**Small three-wire steering servo for 1:14 RC trucks**

**Who needs it and why**
- Several of our toy trucks share one steering servo. Owners also buy it as a spare, complete with arm, ball, lead and plug.

**What it must do**
- Turn at least 40° each way for pulses of 1 to 2 ms every 20 ms
- On 6 V: 0.16 N·m stalled, and 60° in 0.10 s unloaded
- Hold 0.3 kg at the ball steadily
- Play at the arm: 3° at most
- Survive a 30 N push when an arm is fitted, and a 10 N tug on the lead
- The truck has its own servo saver

**What it must fit**
- Two M3 screws, 36 mm apart, on the truck's mounting face
- Below that face: between lugs 31 mm apart (one has an 8 mm slot for the lead), 15 mm wide and 22 mm deep at most
- Above it: 27 mm at most, with the arm and its screw
- Steering link: snap-on end, 7 mm across, for a 4.5 mm ball. Ball centre 16 mm from the output axis and 2.9 mm above the mounting face. The link's length is adjustable.
- Spare arms: 25-tooth spline, 5.9 mm across, with an M2.5 screw
- JR three-way plug, reaching a receiver 75 mm away; supply 4.8 to 6 V

**Conditions**
- Outdoors, 0 to 40 °C, dust and light spray; never submerged
- Mass: 22 g at most

**Volume and cost**
- 100,000 a year
- Factory cost aim: €4.00, with lead and plug

**Making**
- We have our own lines and toolroom for stamping, plastics, rubber, die casting, turning, milling, grinding, cold heading and gear cutting. Regular suppliers cover motors, electronics, springs, fasteners, extrusions, forgings, plating and heat treatment.

The designer's answer:

### What the steering link asks of the output

Stalled at 0.16 N·m, the servo pushes the link with 0.16 / 0.016 = 10 N. At 45° the shorter lever makes it 0.16 / 0.0113 = 14 N. The steady 0.3 kg needs 0.3 × 9.81 × 0.016 = 0.047 N·m. Fitting an arm adds 30 N straight down the output axis.

The ball must sit 2.9 mm above the mounting face. The arm turns above the case, so its end drops beside the case to the ball. That helps the bearings: the link then pulls between them instead of beyond the upper one.

### Fitting motor, sensor and gears between the lugs

Heights are from the base, with the mounting face at 20 mm. Below its ears, the case is 29 × 13.4 mm at its widest.

A brushed can motor, 12 × 10 mm in section and 12 mm long, stands upright beside a 9 mm potentiometer. A 1 mm deck above them carries the gears. The control board lies below.

| Choice | Taken | Alternative | Why it loses |
|---|---|---|---|
| Motor and sensor | side by side | stacked | the 4.5 mm potentiometer makes the body 24.5 mm deep below the ears, against 22; lower ears would mean a longer drop from arm to ball |
| Reduction | four stages | three of 5.86:1 | a wheel filling the 15 mm width inside 1 mm walls needs module 0.22; the last pinion keeps a 0.3 mm wall round its bore, against 0.63 |
| Last two stages | brass and bronze | acetal | about 72 and 140 MPa at the wheels' tooth roots; acetal yields near 65 |
| Case | glass-filled nylon | die-cast aluminium | 3.7 cm³ of wall (85 × 30 × 1 plus three 29 × 13.4 × 1 floors) gains 5 g: 23 g against 22 |
| Upper bearing | acetal bush | ball bearing | 28 N on 4 × 1.8 mm is only 3.9 MPa, so the cost aim decides |

### A ratio pinned from both sides

The motor is wound for 1.22 mN·m stalled and 20,500 rpm. At 90% a stage, torque asks for 0.16 / (0.00122 × 0.9⁴) = 200:1. Speed allows 20,500 / 100 = 205:1. The tooth counts 51/10 × 41/12 × 34/10 × 34/10 give 201:1, so 0.00122 × 0.9⁴ × 201 = 0.161 N·m and 610°/s. Torque has barely 1% in hand, and speed only 2%. Gear drag above 2% of the motor's stall torque would miss the speed, and no ratio mends both: the drag must be worked out, and a stronger motor chosen if it is more. A 1.2 mN·m winding takes slightly less current, 0.52 A against 0.53, but gives 0.159 N·m, 1% short.

The stages share two axes. The first and third gears run on a fixed pin. The second runs loose on the output's own lower shaft, 6.6 mm away. The 34-tooth wheels are 10.6 mm across, about as much as the case takes.

| Axis | Stall torque | What carries it |
|---|---|---|
| Motor | 1.22 N·mm | press fit of the pinion on a 1 mm shaft |
| First gear | 5.6 N·mm | acetal, 26 MPa at the tooth root |
| Second gear | 17 N·mm | acetal wheel on a bronze pinion |
| Third gear | 53 N·mm | brass wheel on a bronze pinion |
| Output | 0.161 N·m | brass wheel, 2.8 mm wide |

Root stresses are tooth force / (face × module) × a form factor, about 3 for the pinions and 3.4 for the 34-tooth wheels. At the output that is 35 / (2.8 × 0.3) × 3.4 = 140 MPa.

### Holding the output straight

The bush centres at 29.45 mm and the deck's hub at 17.0 mm. After losses, the last mesh pushes with 34 N at 25.6 mm and the link with 10 N at 22.9 mm. If both line up, the bush takes up to 28 N and the hub up to 16 N. At 45° the link's 14 N acts about 70° off the mesh force, so both stay lower.

The lower shaft is 1.4 mm thick, to suit the potentiometer. At the output wheel's web it bends under 16 N × 7.2 mm. On 0.23 mm³ at its flat that is 500 MPa, so it is hardened stainless steel, which yields near 1,300. The sharp corner where the flat ends, just below the web, still needs a fatigue sum for repeated stalls.

A push on the arm goes down this shaft to a 2.4 mm collar, which stands on the hub: 30 N on 2.4 mm² is 12 MPa. The potentiometer carries none of it, because its rotor floats 0.2 mm and the output only 0.15.

Lash in the last mesh counts fully at the arm, while earlier lash is divided by the ratio after it. The last two stages are therefore hobbed, with 0.02 mm of backlash. The moulded ones have more, so that they stay free when warm and damp.

### Keeping the link off the case

At 45° the ball is 11.3 mm from the case's centreline. A 7 mm link end then clears the side by 1.2 mm, and the controller goes no further. A steel pin in the output wheel meets ribs in the top cover at 90° each way, which protects the potentiometer while the arm is off.

### A case in three storeys

The middle case has the deck moulded in, so one moulding places the motor, the gear pin and the lower shaft. Gears load from above, motor and electronics from below. Four 1.4 × 23 mm screws pass through the lower two parts into the top cover, which carries the ears. Both seams are half-lapped 0.7 mm against dust.

### Materials and processes at 100,000 a year

| Pieces | Material | Process | What it asks of the shape |
|---|---|---|---|
| Three case parts | PA6-GF30 | injection moulding | 1 mm walls, 0.5° draft, cored posts |
| First gear, second wheel, bush | acetal | precision moulding | bore true to the teeth or seat |
| Motor pinion | brass C360 | cut from drawn pinion wire, broached | one section throughout |
| Second and third pinions | phosphor bronze | turned, knurled, hobbed | spigot for the wheel |
| Third and output wheels | brass C360 | turned, hobbed; output wheel's keyhole broached | true bore |
| Output shaft | brass C360 | turned from drawn spline rod | spline is the largest diameter |
| Lower shaft | stainless steel 420 | headed, hardened, ground | collar upset in one piece |
| Arm | PA6 | moulded, tapped | hollows open downward |
| Ball stud | C10C steel | headed, thread rolled, nickel plated | hexagon socket in the ball |
| Grommet | silicone | rubber moulding | soft inner flange strips out |
| Insulating pad | PET | die cut | flat |
| Board | FR4 | etched, reflowed in panels | parts on one side |

Motor, potentiometer, pins, screws, washers and plug are bought.

### Electronics and lead

The motor's tabs and the potentiometer's legs solder straight into the board, so only the lead's own cores run inside. A 10-bit reading over 220° gives 0.2° a count. There is no current sensor, for cost. After 2 s off target the controller cuts the duty to a third, from 6 V × 0.53 A = 3.2 W to about 1 W. On 4.8 V that leaves 0.161 × 0.8 / 3 = 0.043 N·m to move the arm, too little to lift the steady 0.047. It still holds that load: at rest, gear friction no longer works against the motor, whose 0.00122 × 0.8 / 3 × 201 = 0.065 N·m is enough by itself.

The flat lead is bonded in the grommet. Two fingers of the middle case seat the board's lead end. The bottom cover's ledges stay 0.4 mm below the board, so the case screws don't strain its joints.

### Order of assembly and service

1. Press the pinion on the motor; bond the motor under the deck.
2. Stand both axles in the deck and stack the first three gears.
3. Slip the bush on the output shaft, then press on the wheel. The bush can't go on later, past the spline or the wheel.
4. Press this gear on the lower shaft, grease the train, and press on the top cover.
5. Turn over. Fit the potentiometer, then the board with its lead, and solder five pins.
6. Close the case, fit the arm, store neutral and test.

The owner can change the arm and ball stud. The gear train is not meant for service.

### Check against the brief

| Target | Verdict |
|---|---|
| 0.16 N·m stalled | to be tested: 0.161 calculated, barely 1% in hand |
| 60° in 0.10 s | to be tested: 0.098 s before gear drag |
| 0.3 kg held | to be tested for heat: needs 0.047 N·m; a third of the duty moves 0.054 on 6 V, and on 4.8 V moves only 0.043 but holds at least 0.065 |
| 40° each way | met: 45°, link clear by 1.2 mm |
| Play 3° | to be tested: about 1.8° estimated at nominal sizes, more within the moulds' tolerances, whose worst case has to be worked out |
| 30 N push | to be tested for bending of the 1 mm deck; 12 MPa on the hub and 47 MPa on the shaft's 0.9 mm end are safe: damp glass-filled nylon bears about 100, brass over 120 |
| 10 N tug on the lead | to be tested |
| Mounting and space | met: holes 36 mm apart; 29 mm between lugs 31 apart, grommet 6.4 mm wide in the 8 mm slot; 13.4 wide (limit 15), 20 below (22), 24 above (27) |
| Ball, spline, plug, supply | met in size and place: 4.5 mm ball, 16 mm out and 2.9 mm up; 25 teeth, 5.9 mm across, M2.5; JR three-way. Running on 4.8 V and the link's grip on the ball, which stands 0.35 mm proud of its shank, are to be tested |
| Lead 75 mm | met: 87 mm to the plug |
| 22 g | to be weighed: 18 to 20 g estimated |
| Dust, spray, 0 to 40 °C | to be tested: lapped seams, no gaskets, plain bush |
| 100,000 a year | not shown: moulded, headed and bar-turned parts suit it, but cycle times and mould cavities have to be worked out |
| €4.00 | not costed, which must be done before release; served by the brushed motor, plain bush, acetal early gears and absent current sensor |

Three weak spots of the moulded parts stay open. An estimated two or three servos in a hundred may run rough in the first mesh. Some bushes will be a slip fit in the cover, though they stay captive. A few outputs may run lightly preloaded. The first mesh needs more backlash or a closer motor seat, the bush and its seat narrower bands, and the output more running play, sized by a sum over all tolerances.

design.py (build123d, millimetres) builds the pieces and their assembly, and ends with product, the parts list, where each made piece names the folder of its shop programs. Its other words: bodies: what moves as one, the first standing still; joins: how the copies of a body hold; joints: a tree, each at 0 in the pose drawn; couples: gears, screws, belts and cables; cables: drawn only; order: each copy with the way it comes from, and how far; show: about six seconds of the product at work; stands: false if it is held, hung or bolted down; mounted: what a wall, door or bench holds; part_of: the larger machine; yearly: how many are made in a year; spec: the ratings, loads, sizes and flows of such a product; drives: what moves each axis; tools: tool points with their payload; tolerances: datums, sizes and fits that matter, by piece. Part 1 of 2:

FILE: design.py
"""Three-wire steering servo for a 1:14 RC truck, with its arm, ball stud, lead and plug."""

from math import acos, cos, pi, radians, sin, tan
from typing import NamedTuple

from build123d import *


# The servo's own frame: origin in the middle of the base, Z along the output axis, X along the ears, the lead at -X.

# Case
CASE_L, CASE_W, CASE_R = 29, 13.4, 0.9  # at the lower seam, where it is widest
WALL, RIB, DRAFT = 1.0, 0.9, 0.5
LOWER_SEAM, UPPER_SEAM = 7, 20
LOW_SHOULDER, HIGH_SHOULDER = 27.5, 30.4
END_STEP, END_SLANT, END_BEVEL = 2.1, 0.55, 1.0
STEP_X = 0.1  # where the high shoulder ends
TOWER_X, TOWER_R = -0.3, 4.1
EDGE_R, SEAM_BREAK = 0.3, 0.15
FLOOR_R, LEAD_IN = 0.25, 0.2  # inside corners, and chamfers at the mouths of seats
EAR_SPAN, EAR_T, EAR_R = 41.4, 1.6, 0.6
EAR_PITCH, EAR_HOLE, EAR_SLOT = 36, 3.2, 1.2
SCREW_X, SCREW_Y, POST_R = 12.6, 4.8, 1.6
RECESS_H = 1.3  # corner recesses for the screw heads
DIMPLE_D, DIMPLE_H, GATE_D = 2.4, 0.3, 0.9  # gate dimple in the base
MARK_X, MARK_H = 8.6, 0.12  # shallower ones on the low shoulder and on the tower
SKIRT, LIP_H, LIP_PLAY = 0.5, 0.7, 0.06  # half-lap at both seams
SCREW_D, SCREW_L, SCREW_HOLE, PILOT_D, PILOT_H = 1.4, 23, 1.55, 1.1, 4.9
DECK = 17.8  # top of the gear deck
LEAD_Z, NOTCH_W, NOTCH_R = 8.3, 4.8, 0.8
NOTCH_H = 2 * (LEAD_Z - LOWER_SEAM)

# Axes
OUTPUT_X = -7.3
PIN_X = OUTPUT_X + 6.6
MOTOR_X = PIN_X + 6.1
# Pulses of 1 to 2 ms turn the arm this far to each side of neutral, and the controller goes no further: a link end 7 across
# then clears the case by 1.2, or 6 degrees. The stops lie at 90 and guard the potentiometer while the arm is off.
SWING = 45
POSE = -21


class Teeth(NamedTuple):
    """An involute gear: module, tooth count, profile shift, the heights of its two faces in the servo, and what is taken off each tooth."""

    module: float
    count: int
    shift: float
    low: float
    high: float
    backlash: float
    angle: float = 20

    @property
    def tip(self):
        return self.module * (self.count / 2 + self.shift + 1)

    @property
    def root(self):
        return self.module * (self.count / 2 + self.shift - 1.25)

    @property
    def width(self):
        return self.high - self.low


# Gear train, 51/10 x 41/12 x 34/10 x 34/10 = 201:1, greased. Stalled, the tooth roots bear 26 MPa in acetal and 140 in brass.
# The acetal gears, the bush and the seats of the shafts come from precision moulds, whose bands the product lists
MOULDED, DRAWN, HOBBED = 0.025, 0.02, 0.01  # backlash a tooth; warm and wet, the acetal stages keep half of theirs
MOTOR_PINION = Teeth(0.2, 10, 0.4, 18, 19.6, DRAWN)
FIRST_WHEEL = Teeth(0.2, 51, -0.4, 18.2, 19.2, MOULDED)
FIRST_PINION = Teeth(0.25, 12, 0.35, FIRST_WHEEL.high, 21.8, MOULDED)
SECOND_WHEEL = Teeth(0.25, 41, -0.45, 19.7, 21.4, MOULDED)
SECOND_PINION = Teeth(0.3, 10, 0.4, SECOND_WHEEL.high, 24.1, HOBBED)
THIRD_WHEEL = Teeth(0.3, 34, -0.4, 21.9, 23.7, HOBBED)
THIRD_PINION = Teeth(0.3, 10, 0.4, THIRD_WHEEL.high, 27.3, HOBBED)
OUTPUT_WHEEL = Teeth(0.3, 34, -0.4, 24.2, 27.0, HOBBED)
END_PLAY = 0.1  # at each thrust face of a gear
RUN_PLAY, METAL_PLAY = 0.04, 0.03  # in plastic and in bronze bores; with the teeth they lose under 2 degrees at the arm
SLIP, POCKET_PLAY = 0.02, 0.06  # round a pilot, and beside what is bonded in
PRESS, SNUG_PRESS, LIGHT_PRESS = 0.04, 0.02, 0.01  # on a knurl, in a plain seat, and in a thin wall
PIN_D, PIN_L, PIN_Z, PIN_BOSS_R, PIN_PLAY = 1.2, 12, 17.1, 1.4, 0.01  # a push fit in deck and cover
SPIGOT_D = 2.4  # bore of the second and third wheels
RELIEF_D, RELIEF_L = 1.3, 2  # the third pinion's bore is wider where its brass wheel squeezes it

# Output shaft
SPLINE = Teeth(0.22, 25, -0.1, 31.6, 34.2, DRAWN, 30)  # the standard 25-tooth servo spline, 5.9 across
NECK_D, NECK_Z = 4.8, HIGH_SHOULDER + 2 * END_PLAY
JOURNAL_D, SEAT_D, WHEEL_HUB_D, WEB_T = 4, 3.5, 5, 1  # the shaft is pressed into the wheel down to its web
SEAT_Z = OUTPUT_WHEEL.low + WEB_T
BUSH_D, BUSH_L, FLANGE_D, FLANGE_T = 6, 1.9, 6.6, 0.4  # pressed in, its bore closes to 0.025 of play
BUSH_Z = HIGH_SHOULDER - BUSH_L
WHEEL_TOP = BUSH_Z - END_PLAY
THREAD_D, THREAD_PITCH, TAP_DRILL = 2.5, 0.45, 2.05  # M2.5, for the arm screw and the ball stud
THREAD_DEPTH, TAP_DRILL_DEPTH = 4.6, 5.3
STOP_D, STOP_L, STOP_AT, STOP_RIB = 1, 4, 3.7, 1.6  # the pin stands in the half of the wheel that never meshes
STOP_BORE = STOP_D - LIGHT_PRESS
BOSS_WALL = 1.2  # round the bush and the motor's nose

# Drive shaft: the output's lower journal and thrust bearing, the second gear's axle, and the potentiometer's key
DRIVE_D, DRIVE_Z, DRIVE_TOP, DRIVE_CHAMFER = 1.4, 13.6, 27.4, 0.25
DRIVE_FLAT, LOWER_FLAT_L, UPPER_FLAT_L = 0.55, 2.3, 3.3  # one flat at each end, in line, so far from the axis
DRIVE_SEAT = DRIVE_D - SNUG_PRESS
DRIVE_NOSE_L = 0.6  # the taper at the upper end, whose ground face sets the output's end float
SOCKET_DRILL, CHIP_ROOM = 1.3, 0.45  # the output shaft's socket stays as drilled next to its floor, round that taper
BEARING_D, BEARING_LOW, BEARING_HIGH = 3, 16, 18  # the deck's hub, which the shaft runs in
THRUST_D, THRUST_PLAY = 2.4, 0.05  # the shaft's collar, which stands on the hub and carries the second gear
THRUST_LOW, THRUST_HIGH = BEARING_HIGH + THRUST_PLAY, SECOND_WHEEL.low - END_PLAY

# Arm and ball stud
ARM_Z, ARM_R, ARM_T = 31.4, 16, 2.7
HUB_D, HUB_H, HUB_HOLE = 8.5, 9.8, 2.7
ARM_ROOT_W, ARM_TIP_W = 8.2, 4.8
HEEL_L, HEEL_H = 7, 6.2  # the step that braces the arm against its hub
POCKET_X, POCKET_L, POCKET_W, POCKET_H = 4.9, 1.6, 4.2, 4.7  # cores the heel
BOSS_D, NOSE_D, CONE_H, NOSE_H = 6.0, 4.4, 2.2, 4.2
BALL_D, BALL_DROP, BALL_END, SHANK_D = 4.5, 4.3, 6.2, 3.8
STUD_THREAD_L, SOCKET_AF, SOCKET_H = 6, 1.55, 1.5  # the ISO 4762 socket for a 1.5 hexagon key
WASHER_D, WASHER_T, RING_D, RING_T = 6.5, 0.5, 5.1, 0.6  # DIN 125 and DIN 127 B, for M2.5
ARM_SCREW_L, COLLAR_D, COLLAR_T, DOME_D, HEAD_H = 12, 6.4, 0.6, 4.6, 1.7

# Motor, potentiometer and board
MOTOR_D, MOTOR_FLATS, MOTOR_L, MOTOR_Z = 12, 10, 12, 16.6
MOTOR_BOSS_D, MOTOR_BOSS_H, MOTOR_SHAFT_D, MOTOR_SHAFT_L = 4, 0.8, 1, 3
MOTOR_TAB_X, MOTOR_TAB_L, MOTOR_TAB_HOLE = 4.3, 2.4, 1.2
PINION_PRESS = 0.015  # in an H7 bore; it alone carries the motor's torque
PINION_BORE = MOTOR_SHAFT_D - PINION_PRESS
PARTITION_H, MOTOR_RIB_H, POT_RIB_H, RIB_PITCH = 4.5, 7, 3.5, 3.4
MOTOR_RIBS_X, POT_RIBS_X = MOTOR_X + 0.5, OUTPUT_X + RIB_PITCH
POT_D, POT_H, POT_TAIL = 9, 4.5, 4.6
POT_LEG_X, POT_LEG_L, POT_PITCH = 4.1, 10.1, 1.9
POT_ROTOR_D, POT_ROTOR_H, POT_FLOAT = 6.6, 2.3, 0.2  # the rotor floats further than the output can
POT_Z = DECK - WALL
BOARD_L, BOARD_W, BOARD_T, BOARD_PLAY = 25, 10.6, 0.8, 0.15
PAD_L, PAD_W, PAD_T, PAD_R = 6, 9, 0.2, 1  # a film that keeps the motor's rear bearing off the board's tracks
BOARD_Z = MOTOR_Z - MOTOR_L - MOTOR_BOSS_H - PAD_T  # the face toward the motor
LEDGE_X, LEDGE_Y, FINGER_T = 8.6, 4.5, 1.1
LEDGE_PLAY = 0.4  # under the board, which is soldered at the height that the motor's length gives it
WIRE_HOLE, LEAD_PAD_X, LEAD_PAD_PITCH = 0.8, -9.6, 1.8

# Lead, grommet and plug
CORE_D = 1.0
BLOB_W, BLOB_H, BLOB_T, BLOB_DROP = 6.4, 4.8, 1.2, 0.4
KEEPER_W, KEEPER_H, KEEPER_T = 6, 4, 0.8  # the grommet's inner flange
SQUEEZE = 0.2  # the notch takes a fifth off the grommet's wall; silicone sealant bonds the lead in it
PLUG_L, PLUG_W, PLUG_T, PLUG_PITCH = 14, 7.7, 2.5, 2.54  # JR servo plug, for 0.64 square pins
PLUG_GRIP_L, WINDOW_FROM, LATCH_TO, WINDOW_TO = 4.5, 5.6, 8.3, 10.4
CELL_W, CELL_H, LATCH_W, PLUG_BEVEL = 1.8, 1.6, 1.3, 0.6
PLUG_AT, PLUG_HEADING, PLUG_DIP, PLUG_ROLL = (-1.3, 20.4, 26.9), 23.5, 19, 4
# The lead's middle core in the product's frame, and the ribbon's twist there
LEAD_WAY = [((-19, 9.3, 6.9), 5), ((-23.2, 11.1, 7.8), 30), ((-27.2, 15.4, 10), 60), ((-30.5, 22.7, 13.5), 90), ((-32, 30.2, 17), 125), ((-30.3, 38.4, 20.5), 155),
            ((-26.7, 43.6, 23), 180), ((-22.1, 46.2, 25), 200), ((-16.2, 43.2, 26.5), 215), ((-10.4, 35.4, 27.5), 235), ((-6.1, 27.6, 28), 255)]

UP = (Align.CENTER, Align.CENTER, Align.MIN)
DOWN = (Align.CENTER, Align.CENTER, Align.MAX)
CORNERS = [(sx * SCREW_X, sy * SCREW_Y) for sx in (-1, 1) for sy in (-1, 1)]


def lean(z):
    """How far the draft has taken the walls in at this height."""
    return abs(z - LOWER_SEAM) * tan(radians(DRAFT))


def level(z, way=1):
    return Plane((0, 0, z), x_dir=(1, 0, 0), z_dir=(0, 0, way))


def outline(z, inset=0.0):
    """The case's outer contour at a height, or one that lies so far inside it."""
    inset += lean(z)
    with BuildSketch(level(z)) as contour:
        RectangleRounded(CASE_L - 2 * inset, CASE_W - 2 * inset, max(CASE_R - inset, EDGE_R))
    return contour.sketch


def corners(radius):
    """The four corners of the case, out to this radius round the screws."""
    with BuildSketch() as squares:
        with GridLocations(2 * SCREW_X + 4, 2 * SCREW_Y + 4, 2, 2):
            RectangleRounded(2 * radius + 4, 2 * radius + 4, radius)
    return squares.sketch


def room(z, mouth):
    """The hollow between the walls and the four screw posts, in a part that opens at the height `mouth`."""
    inset = WALL + lean(z)
    with BuildSketch(level(z)) as hollow:
        Rectangle(CASE_L - 2 * inset, CASE_W - 2 * inset)
        add(corners(POST_R + lean(z) - lean(mouth)), mode=Mode.SUBTRACT)
        fillet([v for v in hollow.vertices() if abs(v.X) > CASE_L / 2 - inset - 0.01 or abs(v.Y) > CASE_W / 2 - inset - 0.01], EDGE_R)
    return hollow.sketch


def toothed(gear, z=0.0):
    """The outline of a gear, with one tooth on +X."""
    pitch, pressure = gear.module * gear.count / 2, radians(gear.angle)
    base = pitch * cos(pressure)
    thickness = gear.module * (pi / 2 + 2 * gear.shift * tan(pressure)) - gear.backlash
    foot = max(base, gear.root)

    def flank(radius, side, tooth=0):
        roll = acos(min(base / radius, 1))
        half = thickness / (2 * pitch) + tan(pressure) - pressure - tan(roll) + roll
        turn = 2 * pi * tooth / gear.count + side * half
        return radius * cos(turn), radius * sin(turn)

    with BuildLine() as tooth:
        for side in (-1, 1):
            ThreePointArc(*[flank(r, side) for r in (foot, 0.6 * foot + 0.4 * gear.tip, gear.tip)])
            if foot > gear.root:
                Line(flank(gear.root, side), flank(foot, side))
        RadiusArc(flank(gear.tip, -1), flank(gear.tip, 1), -gear.tip)
        RadiusArc(flank(gear.root, 1), flank(gear.root, -1, 1), -gear.root)
    with BuildSketch(level(z)) as teeth:
        make_face([edge.rotate(Axis.Z, 360 * k / gear.count) for k in range(gear.count) for edge in tooth.edges()])
    return teeth.sketch


def turned(*points):
    """A half section through the Z axis, from (radius, height) points."""
    with BuildSketch(Plane.XZ) as section:
        with BuildLine():
            Polyline(*points, close=True)
        make_face()
    return section.sketch


def lead_in(diameter, z, way=1, size=LEAD_IN):
    """The chamfer at the mouth of a hole that runs from the height z upward (1) or downward (-1)."""
    with BuildPart(level(z, way)) as mouth:
        Cone(diameter / 2 + size, diameter / 2 - size - LEAD_IN / 2, 2 * size + LEAD_IN / 2, align=UP)
    return mouth.part


def keyhole(diameter):
    """The hole that takes an end of the drive shaft; its flat lies toward +X, and is tight."""
    with BuildSketch() as hole:
        Circle(diameter / 2)
        with Locations((DRIVE_FLAT - LIGHT_PRESS, 0)):
            Rectangle(diameter, diameter, align=(Align.MIN, Align.CENTER), mode=Mode.SUBTRACT)
    return hole.sketch


def end_cuts(inset=0.0):
    """The side view of what is taken off the top cover's ends: a step over the motor, a bevel over the lead."""
    end = CASE_L / 2
    with BuildSketch(Plane.XZ) as wedges:
        with Locations((end, LOW_SHOULDER)):
            Polygon((0, 0), (-END_STEP, 0), (END_SLANT - END_STEP, END_SLANT - END_STEP), (0, -END_STEP), align=None)
        with Locations((-end, HIGH_SHOULDER)):
            Polygon((0, 0), (0, -END_BEVEL), (END_BEVEL, 0), align=None)
        if inset:
            offset(amount=inset, kind=Kind.INTERSECTION)
    return wedges.sketch


def notch_section(over=0.0):
    """The lead's notch, seen from the end of the case, or a section so much larger all round."""
    with BuildSketch() as section:
        Rectangle(NOTCH_W + 2 * over, NOTCH_H + 2 * over)
        fillet(section.vertices().group_by(Axis.Y)[-1], NOTCH_R)
    return section.sketch


def bottom_room():
    with BuildPart() as hollow:
        loft([room(WALL, LOWER_SEAM), room(LOWER_SEAM, LOWER_SEAM)], ruled=True)
        fillet(hollow.faces().sort_by(Axis.Z)[0].edges(), FLOOR_R)
        extrude(room(LOWER_SEAM, LOWER_SEAM), LIP_H)
    return hollow.part


def make_bottom_cover():
    with BuildPart() as cover:
        loft([outline(0), outline(LOWER_SEAM)], ruled=True)
        fillet(cover.edges().group_by(Axis.Z)[0], EDGE_R)
        extrude(outline(LOWER_SEAM, SKIRT + LIP_PLAY), LIP_H)
        chamfer(cover.edges().group_by(Axis.Z)[-1], SEAM_BREAK)
        add(bottom_room(), mode=Mode.SUBTRACT)
        # pads over the screw recesses, and four ledges that back up the board and the motor
        with BuildSketch(level(WALL)):
            add(corners(POST_R + RIB))
            add(outline(0, WALL / 2), mode=Mode.INTERSECT)
        extrude(amount=RECESS_H)
        ledge = CASE_W / 2 - WALL / 2 - LEDGE_Y
        with BuildSketch(level(WALL)):
            with GridLocations(2 * LEDGE_X, 2 * LEDGE_Y + ledge, 2, 2):
                Rectangle(RIB, ledge)
        extrude(amount=BOARD_Z - BOARD_T - LEDGE_PLAY - WALL, taper=DRAFT)
        extrude(corners(POST_R), RECESS_H, mode=Mode.SUBTRACT)
        with Locations(*CORNERS):
            Cylinder(SCREW_HOLE / 2, LOWER_SEAM + LIP_H, align=UP, mode=Mode.SUBTRACT)
        # the lip stops at the grommet
        with Locations((-CASE_L / 2, 0, LOWER_SEAM)):
            Box(3 * WALL, NOTCH_W, LIP_H, align=UP, mode=Mode.SUBTRACT)
        # the gate's pip stands in a dimple
        revolve(turned((GATE_D / 2, 0), (DIMPLE_D / 2, 0), (DIMPLE_D / 2 - DIMPLE_H, DIMPLE_H), (GATE_D / 2 + 0.1, DIMPLE_H)), Axis.Z, mode=Mode.SUBTRACT)
    return cover.part


def middle_room():
    """All that the middle case is hollowed by from below: its room, the rebate, the lead's notch and the screw holes."""
    with BuildPart() as hollow:
        loft([room(LOWER_SEAM, LOWER_SEAM), room(POT_Z, LOWER_SEAM)], ruled=True)
        fillet(hollow.faces().sort_by(Axis.Z)[-1].edges(), FLOOR_R)
        extrude(outline(LOWER_SEAM, SKIRT), LIP_H)
        with BuildSketch(Plane.YZ.offset(-CASE_L / 2)):
            with Locations((0, LEAD_Z)):
                add(notch_section())
        extrude(amount=1.5 * WALL, both=True)
        with Locations(*[(x, y, LOWER_SEAM) for x, y in CORNERS]):
            Cone(SCREW_HOLE / 2 + lean(UPPER_SEAM + LIP_H), SCREW_HOLE / 2, UPPER_SEAM + LIP_H - LOWER_SEAM, align=UP)
    return hollow.part


def motor_mouth():
    """The lead-in under the deck for the motor's nose."""
    with BuildPart() as mouth:
        with Locations((MOTOR_X, 0)):
            add(lead_in(MOTOR_BOSS_D, MOTOR_Z))
    return mouth.part


def drive_bore():
    """The drive shaft's bearing in the deck, with its lead-in."""
    with BuildPart() as bore:
        with Locations((OUTPUT_X, 0, BEARING_LOW)):
            Cylinder((DRIVE_D + RUN_PLAY) / 2, BEARING_HIGH - BEARING_LOW, align=UP)
            add(lead_in(DRIVE_D + RUN_PLAY, BEARING_HIGH - BEARING_LOW, -1, LEAD_IN / 2))
    return bore.part


def make_middle_case():
    with BuildPart() as case:
        extrude(outline(LOWER_SEAM), UPPER_SEAM - LOWER_SEAM, taper=DRAFT)
        chamfer(case.edges().group_by(Axis.Z)[0] + case.edges().group_by(Axis.Z)[-1], SEAM_BREAK)
        extrude(outline(UPPER_SEAM, SKIRT + LIP_PLAY), LIP_H)
        chamfer(case.edges().group_by(Axis.Z)[-1], SEAM_BREAK)
        add(middle_room(), mode=Mode.SUBTRACT)
        extrude(room(DECK, DECK), UPPER_SEAM + LIP_H - DECK, mode=Mode.SUBTRACT)
        # the motor's pocket: a partition, ribs on its flats and one behind it
        side = CASE_W / 2 - WALL / 2
        with BuildSketch(level(POT_Z, -1)):
            with Locations((MOTOR_X - MOTOR_D / 2 - POCKET_PLAY, 0)):
                Rectangle(RIB, 2 * side, align=(Align.MAX, Align.CENTER))
        extrude(amount=PARTITION_H, taper=DRAFT)
        with BuildSketch(level(POT_Z, -1)):
            with Locations((MOTOR_RIBS_X, 0)):
                with GridLocations(RIB_PITCH, side + MOTOR_FLATS / 2 + POCKET_PLAY, 2, 2):
                    Rectangle(RIB, side - MOTOR_FLATS / 2 - POCKET_PLAY)
            with Locations((MOTOR_X + MOTOR_D / 2 + POCKET_PLAY, 0)):
                Rectangle(CASE_L / 2 - WALL / 2 - MOTOR_X - MOTOR_D / 2, RIB, align=(Align.MIN, Align.CENTER))
        extrude(amount=MOTOR_RIB_H, taper=DRAFT)
        # ribs that key the potentiometer; adhesive takes up the play
        pocket = POT_D / 2 + POCKET_PLAY
        with BuildSketch(level(POT_Z, -1)):
            with Locations((POT_RIBS_X, 0)):
                with GridLocations(0, side + pocket, 1, 2):
                    Rectangle(RIB, side - pocket)
        extrude(amount=POT_RIB_H, taper=DRAFT)
        # two more run on past the seam as fingers, which seat the board's lead end and take a pull on the lead
        for outside, end in ((side, LOWER_SEAM + LIP_H + END_PLAY), (pocket + FINGER_T, BOARD_Z)):
            with BuildSketch(level(POT_Z, -1)):
                with Locations((-LEDGE_X, 0)):
                    with GridLocations(0, outside + pocket, 1, 2):
                        Rectangle(FINGER_T, outside - pocket)
            extrude(amount=POT_Z - end, taper=DRAFT)
        # pads for the motor's face and the gear pin
        with Locations((MOTOR_X, 0, POT_Z)):
            Cylinder(MOTOR_BOSS_D / 2 + BOSS_WALL, POT_Z - MOTOR_Z, align=DOWN)
        with Locations((PIN_X, 0, MOTOR_Z)):
            Cylinder(PIN_BOSS_R, FIRST_WHEEL.low - END_PLAY - MOTOR_Z, align=UP)
        # the hub for the drive shaft; its lower end centres the potentiometer
        with Locations((OUTPUT_X, 0, BEARING_LOW)):
            Cylinder(BEARING_D / 2, BEARING_HIGH - BEARING_LOW, align=UP)
        chamfer(case.edges(Select.LAST).filter_by(GeomType.CIRCLE).sort_by(Axis.Z)[0], LEAD_IN)
        add(drive_bore(), mode=Mode.SUBTRACT)
        with Locations((MOTOR_X, 0, DECK)):
            Hole((MOTOR_BOSS_D + SLIP) / 2, DECK - MOTOR_Z)
        add(motor_mouth(), mode=Mode.SUBTRACT)
        with Locations((PIN_X, 0, PIN_Z)):
            Cylinder((PIN_D + PIN_PLAY) / 2, PIN_L, align=UP, mode=Mode.SUBTRACT)
        with Locations((PIN_X, 0)):
            add(lead_in(PIN_D, FIRST_WHEEL.low - END_PLAY, -1), mode=Mode.SUBTRACT)
    return case.part


def top_room():
    """The gear room in the top cover, with the rebate and the screws' pilot holes."""
    with BuildPart() as hollow:
        loft([room(UPPER_SEAM, UPPER_SEAM), room(HIGH_SHOULDER - WALL, UPPER_SEAM)], ruled=True)
        fillet(hollow.faces().sort_by(Axis.Z)[-1].edges(), FLOOR_R)
        with BuildSketch(level(LOW_SHOULDER - WALL)):
            with Locations((STEP_X - WALL, 0)):
                Rectangle(CASE_L, CASE_L, align=(Align.MIN, Align.CENTER))
            with Locations((TOWER_X, 0)):
                Circle(TOWER_R - WALL, mode=Mode.SUBTRACT)
        extrude(amount=HIGH_SHOULDER - LOW_SHOULDER, mode=Mode.SUBTRACT)
        extrude(end_cuts(WALL), CASE_W, both=True, mode=Mode.SUBTRACT)
        extrude(outline(UPPER_SEAM, SKIRT), LIP_H)
        for x, y in CORNERS:
            depth = PILOT_H if x > 0 else PILOT_H + HIGH_SHOULDER - LOW_SHOULDER + END_STEP - END_BEVEL  # the tall posts are cored further
            with Locations((x, y, UPPER_SEAM)):
                Cone(PILOT_D / 2 + SLIP, PILOT_D / 2 + SLIP - depth * tan(radians(DRAFT)), depth, align=UP)
                add(lead_in(PILOT_D, LIP_H))
    return hollow.part


def bush_seat():
    with BuildPart() as seat:
        with Locations((OUTPUT_X, 0, BUSH_Z + FLANGE_T)):
            Cylinder(BUSH_D / 2, BUSH_L - FLANGE_T, align=UP)
            add(lead_in(BUSH_D, 0, size=LEAD_IN / 2))
    return seat.part


def make_top_cover():
    with BuildPart() as cover:
        extrude(outline(UPPER_SEAM), LOW_SHOULDER - UPPER_SEAM, taper=DRAFT)
        fillet(cover.edges().group_by(Axis.Z)[-1], EDGE_R)
        # the high shoulder over the output wheel, and the tower over the last pinion
        shrink = lean(UPPER_SEAM)
        with BuildSketch(level(UPPER_SEAM)):
            with Locations((shrink - CASE_L / 2, 0)):
                RectangleRounded(CASE_L / 2 + STEP_X - shrink, CASE_W - 2 * shrink, CASE_R - shrink, align=(Align.MIN, Align.CENTER))
        extrude(amount=HIGH_SHOULDER - UPPER_SEAM, taper=DRAFT)
        with BuildSketch(level(LOW_SHOULDER)):
            with Locations((TOWER_X, 0)):
                Circle(TOWER_R)
        extrude(amount=HIGH_SHOULDER - LOW_SHOULDER, taper=DRAFT)
        fillet(cover.faces().sort_by(Axis.Z)[-1].edges(), EDGE_R)
        extrude(end_cuts(), CASE_W, both=True, mode=Mode.SUBTRACT)
        # ears, with slotted holes 36 apart
        with BuildSketch(level(UPPER_SEAM)):
            RectangleRounded(EAR_SPAN, CASE_W - 2 * lean(UPPER_SEAM), EAR_R)
        extrude(amount=EAR_T, taper=DRAFT)
        with BuildSketch(level(UPPER_SEAM)):
            with GridLocations(EAR_PITCH, 0, 2, 1):
                Circle(EAR_HOLE / 2)
            with GridLocations(EAR_SPAN, 0, 2, 1):
                Rectangle(EAR_SPAN - EAR_PITCH, EAR_SLOT)
        extrude(amount=EAR_T, mode=Mode.SUBTRACT)
        add(top_room(), mode=Mode.SUBTRACT)
        # bosses for the output bush and the gear pin, and the two stop ribs
        ceiling = HIGH_SHOULDER - WALL
        with Locations((OUTPUT_X, 0, ceiling)):
            Cylinder(BUSH_D / 2 + BOSS_WALL, ceiling - BUSH_Z - FLANGE_T, align=DOWN)
        with Locations((PIN_X, 0, ceiling)):
            Cylinder(PIN_BOSS_R, ceiling - THIRD_PINION.high - END_PLAY, align=DOWN)
        with BuildSketch(level(ceiling, -1)):
            with Locations((OUTPUT_X + STOP_D / 2, 0)):
                Rectangle(STOP_RIB, CASE_W - 1.5 * WALL, align=(Align.MIN, Align.CENTER))
            with Locations((OUTPUT_X, 0)):
                Circle(FLANGE_D / 2 + END_PLAY, mode=Mode.SUBTRACT)
        extrude(amount=ceiling - OUTPUT_WHEEL.high - 3 * END_PLAY)
        add(bush_seat(), mode=Mode.SUBTRACT)
        with Locations((PIN_X, 0, PIN_Z)):
            Cylinder((PIN_D + PIN_PLAY) / 2, PIN_L + 3 * END_PLAY, align=UP, mode=Mode.SUBTRACT)
        with Locations((PIN_X, 0)):
            add(lead_in(PIN_D, THIRD_PINION.high + END_PLAY), mode=Mode.SUBTRACT)
        with Locations((MARK_X, 0, LOW_SHOULDER), (TOWER_X, 0, HIGH_SHOULDER)):
            Cone(DIMPLE_D / 2 - MARK_H, DIMPLE_D / 2, MARK_H, align=DOWN, mode=Mode.SUBTRACT)
    return cover.part


def make_motor_pinion():
    with BuildPart() as pinion:
        extrude(toothed(MOTOR_PINION), MOTOR_PINION.width)
        Hole(PINION_BORE / 2)
        add(lead_in(PINION_BORE, 0, size=LEAD_IN / 2), mode=Mode.SUBTRACT)
    return pinion.part


def make_first_gear():
    with BuildPart() as gear:
        extrude(toothed(FIRST_WHEEL), FIRST_WHEEL.width)
        extrude(toothed(FIRST_PINION, FIRST_WHEEL.width), FIRST_PINION.width)
        Hole((PIN_D + RUN_PLAY) / 2)
    return gear.part


def pressed_wheel(teeth):
    with BuildPart() as wheel:
        extrude(toothed(teeth), teeth.width)
        Hole(SPIGOT_D / 2)
        add(lead_in(SPIGOT_D, teeth.width, -1), mode=Mode.SUBTRACT)
    return wheel.part


def spigot_pinion(teeth, wheel, shaft):
    """A pinion that runs on a shaft, with the spigot that its wheel is pressed on."""
    with BuildPart() as pinion:
        extrude(toothed(teeth, wheel.width), teeth.width)
        Cylinder((SPIGOT_D + PRESS) / 2, wheel.width, align=UP)  # knurled
        chamfer(pinion.edges().group_by(Axis.Z)[0], LEAD_IN)
        Hole((shaft + METAL_PLAY) / 2)
    return pinion.part


def make_second_wheel():
    return pressed_wheel(SECOND_WHEEL)


def make_second_pinion():
    return spigot_pinion(SECOND_PINION, SECOND_WHEEL, DRIVE_D)


def make_third_wheel():
    return pressed_wheel(THIRD_WHEEL)


def make_third_pinion():
    with BuildPart() as pinion:
        add(spigot_pinion(THIRD_PINION, THIRD_WHEEL, PIN_D))
        Cylinder(RELIEF_D / 2, RELIEF_L, align=UP, mode=Mode.SUBTRACT)
    return pinion.part


def make_output_wheel():
    """The flat in its web faces the stop pin, and so clocks the potentiometer to the stops."""
    top = WHEEL_TOP - OUTPUT_WHEEL.low
    with BuildPart() as wheel:
        extrude(toothed(OUTPUT_WHEEL), OUTPUT_WHEEL.width)
        Cylinder(WHEEL_HUB_D / 2, top, align=UP)
        with Locations((0, 0, top)):
            Hole(SEAT_D / 2, top - WEB_T)
        add(lead_in(SEAT_D, top, -1), mode=Mode.SUBTRACT)
        extrude(keyhole(DRIVE_SEAT), WEB_T, mode=Mode.SUBTRACT)
        add(lead_in(DRIVE_SEAT, 0, size=LEAD_IN / 2), mode=Mode.SUBTRACT)
        with Locations((STOP_AT, 0)):
            Hole(STOP_BORE / 2)
            add(lead_in(STOP_BORE, 0, size=LEAD_IN / 2), mode=Mode.SUBTRACT)
    return wheel.part


def make_output_shaft():
    step, neck, spline, top, floor = (z - SEAT_Z for z in (BUSH_Z, NECK_Z, SPLINE.low, SPLINE.high, DRIVE_TOP))
    seat, journal, point = (SEAT_D + PRESS) / 2, (JOURNAL_D - RUN_PLAY) / 2, tan(radians(31))
    with BuildPart() as shaft:
        revolve(turned((0, 0), (seat - 0.3, 0), (seat, 0.3), (seat, step), (journal, step), (journal, neck), (NECK_D / 2, neck), (NECK_D / 2, spline), (0, spline)), Axis.Z)
        extrude(toothed(SPLINE, spline), SPLINE.width)
        revolve(turned((SPLINE.tip - 0.3, top), (SPLINE.tip + 0.1, top), (SPLINE.tip + 0.1, top - 0.4)), Axis.Z, mode=Mode.SUBTRACT)
        # M2.5 for the arm screw above; below, the socket whose flat floor rests on the drive shaft
        drill = TAP_DRILL / 2
        revolve(turned((0, top), (THREAD_D / 2, top), (THREAD_D / 2, top - THREAD_DEPTH), (drill, top - THREAD_DEPTH), (drill, top - TAP_DRILL_DEPTH), (0, top - TAP_DRILL_DEPTH - drill * point)), Axis.Z, mode=Mode.SUBTRACT)
        Cylinder(SOCKET_DRILL / 2, floor, align=UP, mode=Mode.SUBTRACT)
        Cylinder(DRIVE_SEAT / 2, floor - CHIP_ROOM, align=UP, mode=Mode.SUBTRACT)
        add(lead_in(DRIVE_SEAT, 0, size=LEAD_IN / 2), mode=Mode.SUBTRACT)
    return shaft.part


def make_output_bush():
    """Captive on the shaft, and pressed into the top cover up to its flange, which takes a pull on the arm."""
    bore, outer = JOURNAL_D / 2, (BUSH_D + SNUG_PRESS) / 2
    with BuildPart() as bush:
        revolve(turned((bore, 0), (FLANGE_D / 2, 0), (FLANGE_D / 2, FLANGE_T), (outer, FLANGE_T), (outer, BUSH_L - LEAD_IN), (outer - LEAD_IN, BUSH_L), (bore + LEAD_IN / 2, BUSH_L), (bore, BUSH_L - LEAD_IN / 2)), Axis.Z)
    return bush.part


def make_drive_shaft():
    """A push on the arm goes down this shaft and by its collar into the deck, past the second gear and short of the potentiometer."""
    length = DRIVE_TOP - DRIVE_Z
    with BuildPart() as shaft:
        Cylinder(DRIVE_D / 2, length - DRIVE_NOSE_L, align=UP)
        chamfer(shaft.edges().group_by(Axis.Z)[0], DRIVE_CHAMFER)
        with Locations((0, 0, length)):
            Cone(DRIVE_D / 2, DRIVE_D / 2 - DRIVE_CHAMFER, DRIVE_NOSE_L, align=DOWN)
        with Locations((0, 0, THRUST_LOW - DRIVE_Z)):
            Cylinder(THRUST_D / 2, THRUST_HIGH - THRUST_LOW, align=UP)
        for start, flat in ((0, LOWER_FLAT_L), (length - UPPER_FLAT_L, UPPER_FLAT_L)):
            with Locations((DRIVE_FLAT, 0, start)):
                Box(DRIVE_D, DRIVE_D, flat, align=(Align.MIN, Align.CENTER, Align.MIN), mode=Mode.SUBTRACT)
    return shaft.part


def arm_hollows():
    """The socket for the 25-tooth spline, the screw's hole, and the pocket in the heel."""
    with BuildPart() as hollows:
        extrude(toothed(SPLINE._replace(shift=SPLINE.shift + 0.1)), SPLINE.high - ARM_Z)
        Cone(SPLINE.tip + 0.15, SPLINE.root - 0.05, 0.5, align=UP)
        Cone(HUB_HOLE / 2 + HUB_H * tan(radians(DRAFT)), HUB_HOLE / 2, HUB_H, align=UP)
        with BuildSketch():
            with Locations((POCKET_X, 0)):
                RectangleRounded(POCKET_L, POCKET_W, 2 * FLOOR_R)
        extrude(amount=POCKET_H, taper=2 * DRAFT)
    return hollows.part


def make_arm():
    with BuildPart() as arm:
        with BuildSketch():
            Circle(HUB_D / 2)
        extrude(amount=HUB_H, taper=DRAFT)
        fillet(arm.edges().group_by(Axis.Z)[-1], EDGE_R)
        with BuildSketch() as blade:
            Polygon((0, -ARM_ROOT_W / 2), (ARM_R, -ARM_TIP_W / 2), (ARM_R, ARM_TIP_W / 2), (0, ARM_ROOT_W / 2), align=None)
        extrude(amount=ARM_T, taper=DRAFT)
        with BuildSketch():
            add(blade.sketch)
            Rectangle(2 * HEEL_L, HUB_D, mode=Mode.INTERSECT)
        extrude(amount=HEEL_H, taper=DRAFT)
        step = arm.edges().filter_by(Axis.Y).filter_by_position(Axis.X, HEEL_L - 1, HEEL_L).sort_by(Axis.Z)
        fillet(step[-1], 2 * EDGE_R)
        with BuildPart(mode=Mode.PRIVATE) as boss:
            revolve(turned((0, -NOSE_H), (NOSE_D / 2 - 0.03, -NOSE_H), (NOSE_D / 2, -CONE_H), (BOSS_D / 2, 0), (BOSS_D / 2 - 0.03, ARM_T), (0, ARM_T)), Axis.Z)
        with Locations((ARM_R, 0)):
            add(boss.part)
            Hole(THREAD_D / 2)
        add(arm_hollows(), mode=Mode.SUBTRACT)
    return arm.part


def make_ball_stud():
    """Ball upward, its shoulder at z = 0."""
    with BuildPart() as stud:
        with Locations((0, 0, BALL_DROP)):
            Sphere(BALL_D / 2)
        split(bisect_by=level(BALL_END), keep=Keep.BOTTOM)
        Cylinder(SHANK_D / 2, BALL_DROP, align=UP)
        Cylinder((THREAD_D - 0.65 * THREAD_PITCH) / 2, THREAD_PITCH, align=DOWN)  # the rolled thread stops a pitch short
        with Locations((0, 0, -THREAD_PITCH)):
            Cylinder(THREAD_D / 2, STUD_THREAD_L - THREAD_PITCH, align=DOWN)
        chamfer(stud.edges().group_by(Axis.Z)[0], 0.3)
        with BuildSketch(level(BALL_END, -1)):
            RegularPolygon(SOCKET_AF / 2, 6, major_radius=False)
        extrude(amount=SOCKET_H, mode=Mode.SUBTRACT)
    return stud.part


def make_grommet():
    """Along Z, outward; z = 0 is the case's end face."""
    with BuildPart() as grommet:
        with BuildSketch():
            with Locations((0, -BLOB_DROP)):
                SlotOverall(BLOB_W, BLOB_H)
        extrude(amount=BLOB_T)
        fillet(grommet.edges().group_by(Axis.Z)[-1], BLOB_T - 0.2)
        extrude(notch_section(SQUEEZE), -WALL - 0.03)
        with BuildSketch(level(-WALL - 0.03, -1)):
            RectangleRounded(KEEPER_W, KEEPER_H, NOTCH_R)
        extrude(amount=KEEPER_T)
        with BuildSketch():
            SlotOverall(3 * CORE_D, CORE_D)
        extrude(amount=2 * WALL, both=True, mode=Mode.SUBTRACT)
    return grommet.part


def make_pad():
    with BuildPart() as pad:
        with BuildSketch():
            RectangleRounded(PAD_L, PAD_W, PAD_R)
        extrude(amount=PAD_T)
    return pad.part


# Holes of the board as (x, y) in the servo: ground, supply, pulse; reference, wiper, ground; the motor's tabs
LEAD_PADS = [(LEAD_PAD_X, k * LEAD_PAD_PITCH) for k in (1, 0, -1)]
POT_PADS = [(OUTPUT_X + POT_LEG_X, k * POT_PITCH) for k in (1, 0, -1)]
MOTOR_PADS = [(MOTOR_X + k * MOTOR_TAB_X, 0) for k in (-1, 1)]


def make_board():
    with BuildPart() as board:
        with BuildSketch():
            Rectangle(BOARD_L, BOARD_W)
            add(corners(POST_R + BOARD_PLAY), mode=Mode.SUBTRACT)
            with Locations(*LEAD_PADS, *POT_PADS):
                Circle(WIRE_HOLE / 2, mode=Mode.SUBTRACT)
            with Locations(*MOTOR_PADS):
                Circle(MOTOR_TAB_HOLE / 2, mode=Mode.SUBTRACT)
        extrude(amount=BOARD_T)
    return board.part


# Bought parts


def make_motor():
    with BuildPart() as can:
        with BuildSketch():
            Circle(MOTOR_D / 2)
            Rectangle(MOTOR_D, MOTOR_FLATS, mode=Mode.INTERSECT)
        extrude(amount=-MOTOR_L)
        fillet(can.edges().group_by(Axis.Z)[-1], 0.4)
        Cylinder(MOTOR_BOSS_D / 2, MOTOR_BOSS_H, align=UP)
        with Locations((0, 0, -MOTOR_L)):
            Cylinder(MOTOR_BOSS_D / 2, MOTOR_BOSS_H, align=DOWN)
            with GridLocations(2 * MOTOR_TAB_X, 0, 2, 1):
                Box(0.3, 1, MOTOR_TAB_L, align=DOWN)
        with Locations((0, 0, -0.8)):
            Cylinder(3.9, MOTOR_L - 2, align=DOWN, mode=Mode.SUBTRACT)
        with Locations((0, 0, -MOTOR_L - 0.25)):
            Cylinder(MOTOR_SHAFT_D / 2 + 0.02, 2 * MOTOR_L, align=UP, mode=Mode.SUBTRACT)
    return can.part


def make_motor_rotor():
    with BuildPart() as rotor:
        with Locations((0, 0, MOTOR_SHAFT_L)):
            Cylinder(MOTOR_SHAFT_D / 2, MOTOR_SHAFT_L + MOTOR_L + 0.2, align=DOWN)
        chamfer(rotor.edges().group_by(Axis.Z)[-1], 0.1)
        with BuildSketch(level(-1.5, -1)):  # three wound poles
            Circle(3.7)
            with PolarLocations(3.2, 3):
                SlotOverall(3.6, 1, mode=Mode.SUBTRACT)
        extrude(amount=6.5)
        with Locations((0, 0, -0.85)):  # thrust collar and commutator
            Cylinder(1, MOTOR_L - 2.1, align=DOWN)
    return rotor.part


def make_potentiometer():
    """It has no bearing to load: the deck's hub enters its face, and its three stiff legs stand in the board."""
    with BuildPart() as body:
        with BuildSketch():
            Circle(POT_D / 2)
            Rectangle(POT_TAIL, POT_D, align=(Align.MIN, Align.CENTER))
        extrude(amount=-POT_H)
        chamfer(body.edges().group_by(Axis.Z)[-1], 0.3)
        with Locations((POT_LEG_X, 0, -POT_H)):
            with GridLocations(0, POT_PITCH, 1, 3):
                Box(0.3, 0.5, POT_LEG_L, align=DOWN)
        with Locations((0, 0, -POT_H / 2)):
            Cylinder(POT_ROTOR_D / 2 + POCKET_PLAY, POT_ROTOR_H + 2 * POT_FLOAT, mode=Mode.SUBTRACT)
            Cylinder((BEARING_D + SLIP) / 2, POT_H, align=UP, mode=Mode.SUBTRACT)
    return body.part


def make_potentiometer_rotor():
    """A push fit on the drive shaft: size for size on the round, tight on the flat."""
    with BuildPart() as rotor:
        with Locations((0, 0, -POT_H / 2)):
            Cylinder(POT_ROTOR_D / 2, POT_ROTOR_H)
        extrude(keyhole(DRIVE_D), -POT_H, mode=Mode.SUBTRACT)
        add(lead_in(DRIVE_D, (POT_ROTOR_H - POT_H) / 2, -1), mode=Mode.SUBTRACT)
    return rotor.part


def dowel(diameter, length):
    with BuildPart() as pin:
        Cylinder(diameter / 2, length, align=UP)
        chamfer(pin.edges().filter_by(GeomType.CIRCLE), 0.12)
    return pin.part


def make_gear_pin():
    return dowel(PIN_D, PIN_L)


def make_stop_pin():
    return dowel(STOP_D, STOP_L)


def cross_recess(top, span):
    with BuildPart() as recess:
        with Locations((0, 0, top)):
            Box(span, span / 4, span / 2, align=DOWN)
            Box(span / 4, span, span / 2, align=DOWN)
            Cone(span / 6, span / 2, span / 2, align=DOWN, mode=Mode.INTERSECT)
    return recess.part


def make_case_screw():
    with BuildPart() as screw:
        revolve(turned((0, -SCREW_L), (0.15, -SCREW_L), (SCREW_D / 2, 1.1 - SCREW_L), (SCREW_D / 2, 0), (1.35, 0), (1.35, 1.16), (0, 1.16)), Axis.Z)
        fillet(screw.edges().group_by(Axis.Z)[-1], 0.55)
        add(cross_recess(1.16, 1.5), mode=Mode.SUBTRACT)
    return screw.part


def make_arm_screw():
    with BuildPart() as screw:
        Cylinder(COLLAR_D / 2, COLLAR_T, align=UP)
        fillet(screw.edges().group_by(Axis.Z)[-1], 0.3)
        Cylinder(DOME_D / 2, HEAD_H, align=UP)
        fillet(screw.edges().group_by(Axis.Z)[-1], 0.9)
        Cylinder(THREAD_D / 2, ARM_SCREW_L, align=DOWN)
        chamfer(screw.edges().group_by(Axis.Z)[0], 0.3)
        add(cross_recess(HEAD_H, 2.6), mode=Mode.SUBTRACT)
    return screw.part


def make_washer():
    with BuildPart() as washer:
        Cylinder(WASHER_D / 2, WASHER_T, align=UP)
        Hole(HUB_HOLE / 2)
    return washer.part


def make_spring_ring():
    with BuildPart() as ring:
        Cylinder(RING_D / 2, RING_T, align=UP)
        Hole(THREAD_D / 2 + 0.05)
        Box(RING_D, 0.3, RING_T, align=(Align.MIN, Align.CENTER, Align.MIN), mode=Mode.SUBTRACT)
    return ring.part


def make_plug():
    """Along Z from the wire end to the nose, its windows toward +Y."""
    with BuildPart() as plug:
        Box(PLUG_W, PLUG_T, PLUG_GRIP_L, align=UP)
        with BuildSketch(level(PLUG_GRIP_L)) as nose:
            Rectangle(PLUG_W, PLUG_T)
            chamfer(nose.vertices().group_by(Axis.Y)[0], PLUG_BEVEL)  # the two bevels that polarise it
        extrude(amount=PLUG_L - PLUG_GRIP_L)
        chamfer(plug.edges().group_by(Axis.Z)[-1], 0.2)
        with GridLocations(PLUG_PITCH, 0, 3, 1):
            Box(CELL_W, CELL_H, PLUG_L - 0.6, align=UP, mode=Mode.SUBTRACT)
            Box(0.9, 0.9, PLUG_L, align=UP, mode=Mode.SUBTRACT)
        # a window over each socket, with the latch that springs in behind it
        with BuildSketch(Plane.XZ):
            with GridLocations(PLUG_PITCH, 0, 3, 1):
                with Locations((0, WINDOW_FROM)):
                    Rectangle(CELL_W, WINDOW_TO - WINDOW_FROM, align=(Align.CENTER, Align.MIN))
                    Rectangle(LATCH_W, LATCH_TO - WINDOW_FROM, align=(Align.CENTER, Align.MIN), mode=Mode.SUBTRACT)
        extrude(amount=-PLUG_T, mode=Mode.SUBTRACT)
        with BuildSketch(Plane.YZ) as barb:
            Polygon((CELL_H / 2, LATCH_TO - 1.5), (CELL_H / 2, LATCH_TO), (CELL_H / 2 - 0.5, LATCH_TO), align=None)
        with GridLocations(PLUG_PITCH, 0, 3, 1):
            add(extrude(barb.sketch, LATCH_W / 2, both=True, mode=Mode.PRIVATE))
    return plug.part


def make_socket():
    """A crimp socket, in the plug's frame: the box for the pin, a channel, and the barrels round the core."""
    width, height, front = CELL_W - 0.1, CELL_H - 0.04, PLUG_L - 0.65
    with BuildPart() as socket:
        with BuildSketch(level(1)):
            RectangleRounded(width, height, 0.35)
            RectangleRounded(width - 0.4, height - 0.4, 0.2, mode=Mode.SUBTRACT)
        extrude(amount=front - 1)
        with Locations((0, 0, (LATCH_TO + 5) / 2 + 0.02)):
            Box(width, height, LATCH_TO - 5, align=(Align.CENTER, Align.MIN, Align.CENTER), mode=Mode.SUBTRACT)
        with Locations((0, height / 2, 0)):  # the seam
            Box(0.2, 0.6, PLUG_L, align=UP, mode=Mode.SUBTRACT)
        with Locations((0, 0, 4.6)):  # the wire's stop
            Box(width - 0.2, height - 0.3, 0.2)
    return socket.part


# Where the pieces stand: the servo lies on one broad face, its output axis along +y
LYING = Location((0, 0, CASE_W / 2), (-90, 0, 0))
PLUG = Pos(PLUG_AT) * Rot(0, 0, PLUG_HEADING) * Rot(90 + PLUG_DIP, 0, 0) * Rot(0, 0, -PLUG_ROLL)


def on_axis(x, z, turn=0.0):
    return LYING * Pos(x, 0, z) * Rot(0, 0, turn)


def spot(x, y, z):
    return tuple((LYING * Pos(x, y, z)).position)


def meshed(wheel, turn, pinion, toward):
    """The turn of a pinion that lies in the direction `toward` from its wheel."""
    return toward + 180 - (180 - wheel.count * (toward - turn)) % 360 / pinion.count


WHEEL_TURN = POSE + 180
THIRD_TURN = meshed(OUTPUT_WHEEL, WHEEL_TURN, THIRD_PINION, 0)
SECOND_TURN = meshed(THIRD_WHEEL, THIRD_TURN, SECOND_PINION, 180)
FIRST_TURN = meshed(SECOND_WHEEL, SECOND_TURN, FIRST_PINION, 0)
MOTOR_TURN = meshed(FIRST_WHEEL, FIRST_TURN, MOTOR_PINION, 0)
ARM_TURN = POSE - 90
STUD = on_axis(OUTPUT_X, ARM_Z - NOSE_H, ARM_TURN) * Location((ARM_R, 0, 0), (180, 0, 0))
HUB_TOP = ARM_Z + HUB_H
AXIS, BACK = (0, 1, 0), (0, -1, 0)


def lead_core(side):
    """One core of the lead (-1 ground, 0 supply, 1 pulse) from its hole in the board to its socket in the plug."""
    x, y = LEAD_PADS[side + 1]
    nose = (PLUG * Pos(0, 0, 1)).position - PLUG.position
    outside = Vector(spot(-CASE_L / 2 - BLOB_T, 0, LEAD_Z))
    middle = [outside, *(Vector(point) for point, _ in LEAD_WAY), PLUG.position]
    way = [(spot(x, y, BOARD_Z), AXIS),
           (spot(-CASE_L / 2 + WALL + KEEPER_T - 0.4, -side * CORE_D, LEAD_Z), (-1, 0, 0)), (outside + Vector(0, 0, side * CORE_D), (-1, 0, 0))]
    for before, point, after, (_, twist) in zip(middle, middle[1:], middle[2:], LEAD_WAY):
        along = ((point - before).normalized() + (after - point).normalized()).normalized()
        right = along.cross(Vector(0, 0, 1)).normalized()
        across = right.cross(along) * cos(radians(twist)) + right * sin(radians(twist))
        way.append((point + across * side * CORE_D, along))
    way += [((PLUG * Pos(side * PLUG_PITCH, 0, z)).position, nose) for z in (1, 4.4)]
    return [["case", list(point), list(along)] for point, along in way]

if __name__ == "__main__":
    case_screw, socket = make_case_screw(), make_socket()
    assembly = Compound(children=[
        LYING * make_middle_case(),  # Middle case-1
        LYING * make_top_cover(),  # Top cover-1
        LYING * make_bottom_cover(),  # Bottom cover-1
        *[LYING * Location((x, y, RECESS_H), (180, 0, 0)) * case_screw for x, y in CORNERS],  # Case screw
        on_axis(MOTOR_X, MOTOR_Z) * make_motor(),  # Motor-1
        on_axis(MOTOR_X, MOTOR_Z, MOTOR_TURN) * make_motor_rotor(),  # Motor rotor-1
        on_axis(MOTOR_X, MOTOR_PINION.low, MOTOR_TURN) * make_motor_pinion(),  # Motor pinion-1
        on_axis(PIN_X, PIN_Z) * make_gear_pin(),  # Gear pin-1
        on_axis(PIN_X, FIRST_WHEEL.low, FIRST_TURN) * make_first_gear(),  # First gear-1
        on_axis(OUTPUT_X, SECOND_WHEEL.low, SECOND_TURN) * make_second_wheel(),  # Second wheel-1
        on_axis(OUTPUT_X, SECOND_WHEEL.low, SECOND_TURN) * make_second_pinion(),  # Second pinion-1
        on_axis(PIN_X, THIRD_WHEEL.low, THIRD_TURN) * make_third_wheel(),  # Third wheel-1
        on_axis(PIN_X, THIRD_WHEEL.low, THIRD_TURN) * make_third_pinion(),  # Third pinion-1
        on_axis(OUTPUT_X, OUTPUT_WHEEL.low, WHEEL_TURN) * make_output_wheel(),  # Output wheel-1
        on_axis(OUTPUT_X, OUTPUT_WHEEL.low, WHEEL_TURN) * Pos(STOP_AT, 0, 0) * make_stop_pin(),  # Stop pin-1
        on_axis(OUTPUT_X, SEAT_Z, ARM_TURN) * make_output_shaft(),  # Output shaft-1
        on_axis(OUTPUT_X, BUSH_Z) * make_output_bush(),  # Output bush-1
        on_axis(OUTPUT_X, DRIVE_Z, WHEEL_TURN) * make_drive_shaft(),  # Drive shaft-1
        on_axis(OUTPUT_X, POT_Z) * make_potentiometer(),  # Potentiometer-1
        on_axis(OUTPUT_X, POT_Z, WHEEL_TURN) * make_potentiometer_rotor(),  # Potentiometer rotor-1
        on_axis(MOTOR_X, BOARD_Z) * make_pad(),  # Pad-1
        LYING * Location((0, 0, BOARD_Z), (180, 0, 0)) * make_board(),  # Board-1
        Location(spot(-CASE_L / 2, 0, LEAD_Z), (0, -90, 0)) * make_grommet(),  # Grommet-1
        on_axis(OUTPUT_X, ARM_Z, ARM_TURN) * make_arm(),  # Arm-1
        STUD * make_ball_stud(),  # Ball stud-1
        on_axis(OUTPUT_X, HUB_TOP) * make_washer(),  # Washer-1
        on_axis(OUTPUT_X, HUB_TOP + WASHER_T, 90) * make_spring_ring(),  # Spring ring-1
        on_axis(OUTPUT_X, HUB_TOP + WASHER_T + RING_T) * make_arm_screw(),  # Arm screw-1
        PLUG * make_plug(),  # Plug-1
        *[PLUG * Pos(side * PLUG_PITCH, 0, 0) * socket for side in (-1, 0, 1)],  # Socket
    ])

MOTOR = "brushed DC micro motor 12 x 10 x 12, shaft 1, 6 V, 20500 rpm, stall 1.22 mN m at 0.53 A"
POTENTIOMETER = "servo potentiometer 9 mm, 5k linear, 220 deg, hollow rotor for a 1.4 D shaft, legs 10 long"
JR_PLUG = "JR servo plug, 3 crimp sockets at 2.54 mm, 3 A"
STALL_TORQUE = 0.16  # N m
BALL = tuple((STUD * Pos(0, 0, BALL_DROP)).position)
BLACK = "#14181c plastic"
SCREWS = [f"Case screw-{k}" for k in (1, 2, 3, 4)]
SOCKETS = [f"Socket-{k}" for k in (1, 2, 3)]


def seat_band(x, z, under, over):
    """The band of a moulded seat on one of the three axes, and the zone that holds the gears' centres."""
    return {"at": [x, 0, z], "size": [under, over], "position": 0.1}


product = {
    "name": "Three-wire RC steering servo",
    "yearly": 100000,
    "pieces": {
        "Middle case": {"folder": "middle_case", "material": "PA6-GF30", "finish": BLACK},
        "Top cover": {"folder": "top_cover", "material": "PA6-GF30", "finish": BLACK},
        "Bottom cover": {"folder": "bottom_cover", "material": "PA6-GF30", "finish": BLACK},
        "Motor pinion": {"folder": "motor_pinion", "material": "brass C360", "finish": "brass"},
        "First gear": {"folder": "first_gear", "material": "acetal (POM)", "finish": "#e8e2d0 plastic"},
        "Second wheel": {"folder": "second_wheel", "material": "acetal (POM)", "finish": "white plastic"},
        "Second pinion": {"folder": "second_pinion", "material": "phosphor bronze", "finish": "bronze"},
        "Third wheel": {"folder": "third_wheel", "material": "brass C360", "finish": "brass"},
        "Third pinion": {"folder": "third_pinion", "material": "phosphor bronze", "finish": "bronze"},
        "Output wheel": {"folder": "output_wheel", "material": "brass C360", "finish": "brass"},
        "Output shaft": {"folder": "output_shaft", "material": "brass C360", "finish": "brass",
                         "threads": [{"male": False, "d": THREAD_D, "pitch": THREAD_PITCH, "from": [0, 0, SPLINE.high - SEAT_Z], "to": [0, 0, SPLINE.high - SEAT_Z - THREAD_DEPTH]}]},
        "Output bush": {"folder": "output_bush", "material": "acetal (POM)", "finish": "black plastic"},
        "Drive shaft": {"folder": "drive_shaft", "material": "stainless steel 420", "finish": "stainless steel"},
        "Arm": {"folder": "arm", "material": "PA6", "finish": BLACK,
                "threads": [{"male": False, "d": THREAD_D, "pitch": THREAD_PITCH, "from": [ARM_R, 0, -NOSE_H], "to": [ARM_R, 0, ARM_T]}]},
        "Ball stud": {"folder": "ball_stud", "material": "cold-heading steel C10C", "finish": "nickel",
                      "threads": [{"male": True, "d": THREAD_D, "pitch": THREAD_PITCH, "from": [0, 0, -THREAD_PITCH], "to": [0, 0, -STUD_THREAD_L]}]},
        "Grommet": {"folder": "grommet", "material": "silicone", "finish": "#ecece8 plastic"},
        "Pad": {"folder": "pad", "material": "PET", "finish": "white plastic"},
        "Board": {"folder": "board", "material": "FR4", "finish": "green"},
        "Motor": {"bought": MOTOR, "material": "steel", "finish": "zinc steel", "grams": 3.0},
        "Motor rotor": {"bought": MOTOR, "material": "steel", "finish": "copper", "grams": 1.1},
        "Potentiometer": {"bought": POTENTIOMETER, "material": "PBT-GF30", "finish": "green plastic", "grams": 0.5},
        "Potentiometer rotor": {"bought": POTENTIOMETER, "material": "acetal (POM)", "finish": "black plastic", "grams": 0.15},
        "Gear pin": {"bought": f"hardened and ground steel pin {PIN_D} x {PIN_L}, 60 HRC", "material": "steel", "finish": "steel", "grams": 0.1},
        "Stop pin": {"bought": f"hardened dowel pin {STOP_D} m6 x {STOP_L}, ISO 8734", "material": "steel", "finish": "steel", "grams": 0.02},
        "Case screw": {"bought": f"TAPPING {SCREW_D}x{SCREW_L}", "finish": "blackened steel"},
        "Arm screw": {"bought": "collar head screw M2.5 x 12, cross recess", "material": "steel", "finish": "nickel", "grams": 0.7,
                      "threads": [{"male": True, "d": THREAD_D, "pitch": THREAD_PITCH, "from": [0, 0, 0], "to": [0, 0, -ARM_SCREW_L]}]},
        "Washer": {"bought": "plain washer 2.7 x 6.5 x 0.5, DIN 125", "material": "steel", "finish": "nickel", "grams": 0.11},
        "Spring ring": {"bought": "spring lock washer M2.5, DIN 127 B", "material": "spring steel", "finish": "steel", "grams": 0.08},
        "Plug": {"bought": JR_PLUG, "material": "PBT-GF30", "finish": "#22282c plastic", "grams": 0.25},
        "Socket": {"bought": JR_PLUG, "material": "phosphor bronze", "finish": "gold", "grams": 0.08},
    },
    "bodies": {
        "case": ["Middle case-1"],
        "output": ["Output shaft-1", "Output wheel-1", "Stop pin-1", "Drive shaft-1", "Potentiometer rotor-1", "Arm-1", "Ball stud-1", "Washer-1", "Spring ring-1", "Arm screw-1"],
        "third gear": ["Third pinion-1", "Third wheel-1"],
        "second gear": ["Second pinion-1", "Second wheel-1"],
        "first gear": ["First gear-1"],
        "rotor": ["Motor rotor-1", "Motor pinion-1"],
    },
    "joins": [
        ["Motor-1", "Middle case-1", "glue"],
        ["Motor-1", "Board-1", "solder"],
        ["Potentiometer-1", "Middle case-1", "glue"],
        ["Potentiometer-1", "Board-1", "solder"],
        ["Pad-1", "Board-1", "glue"],  # self-adhesive
        ["Output bush-1", "Top cover-1", "press"],
        ["Motor pinion-1", "Motor rotor-1", "press"],
        ["Second wheel-1", "Second pinion-1", "press"],
        ["Third wheel-1", "Third pinion-1", "press"],
        ["Output wheel-1", "Output shaft-1", "press"],
        ["Stop pin-1", "Output wheel-1", "press"],
        ["Drive shaft-1", "Output shaft-1", "press"],
        ["Drive shaft-1", "Output wheel-1", "press"],
    ],
    "joints": [
        {"name": "output", "type": "hinge", "on": "case", "moves": "output", "at": spot(OUTPUT_X, 0, BUSH_Z + BUSH_L / 2), "axis": AXIS, "range": [-SWING - POSE, SWING - POSE]},
        {"name": "third gear", "type": "hinge", "on": "case", "moves": "third gear", "at": spot(PIN_X, 0, THIRD_WHEEL.high), "axis": AXIS},
        {"name": "second gear", "type": "hinge", "on": "case", "moves": "second gear", "at": spot(OUTPUT_X, 0, SECOND_WHEEL.high), "axis": AXIS},
        {"name": "first gear", "type": "hinge", "on": "case", "moves": "first gear", "at": spot(PIN_X, 0, FIRST_WHEEL.high), "axis": AXIS},
        {"name": "rotor", "type": "hinge", "on": "case", "moves": "rotor", "at": spot(MOTOR_X, 0, MOTOR_Z), "axis": AXIS},
    ],
    "couples": [
        {"follows": "third gear", "drive": "output", "ratio": -OUTPUT_WHEEL.count / THIRD_PINION.count, "between": ["Third pinion-1", "Output wheel-1"]},
        {"follows": "second gear", "drive": "third gear", "ratio": -THIRD_WHEEL.count / SECOND_PINION.count, "between": ["Second pinion-1", "Third wheel-1"]},
        {"follows": "first gear", "drive": "second gear", "ratio": -SECOND_WHEEL.count / FIRST_PINION.count, "between": ["First gear-1", "Second wheel-1"]},
        {"follows": "rotor", "drive": "first gear", "ratio": -FIRST_WHEEL.count / MOTOR_PINION.count, "between": ["Motor pinion-1", "First gear-1"]},
    ],
    # 1.22 mN m x 201 x 0.9^4 = 0.161 N m stalled, a third of it steadily; 20500 rpm / 201 = 610 degrees a second
    "drives": [{"joint": "output", "by": ["Motor-1", "Motor rotor-1"], "rated": 0.054, "peak": STALL_TORQUE, "speed": 600, "brake": False}],
    "tools": [{"on": "Ball stud-1", "at": BALL, "payload_kg": 0.3}],
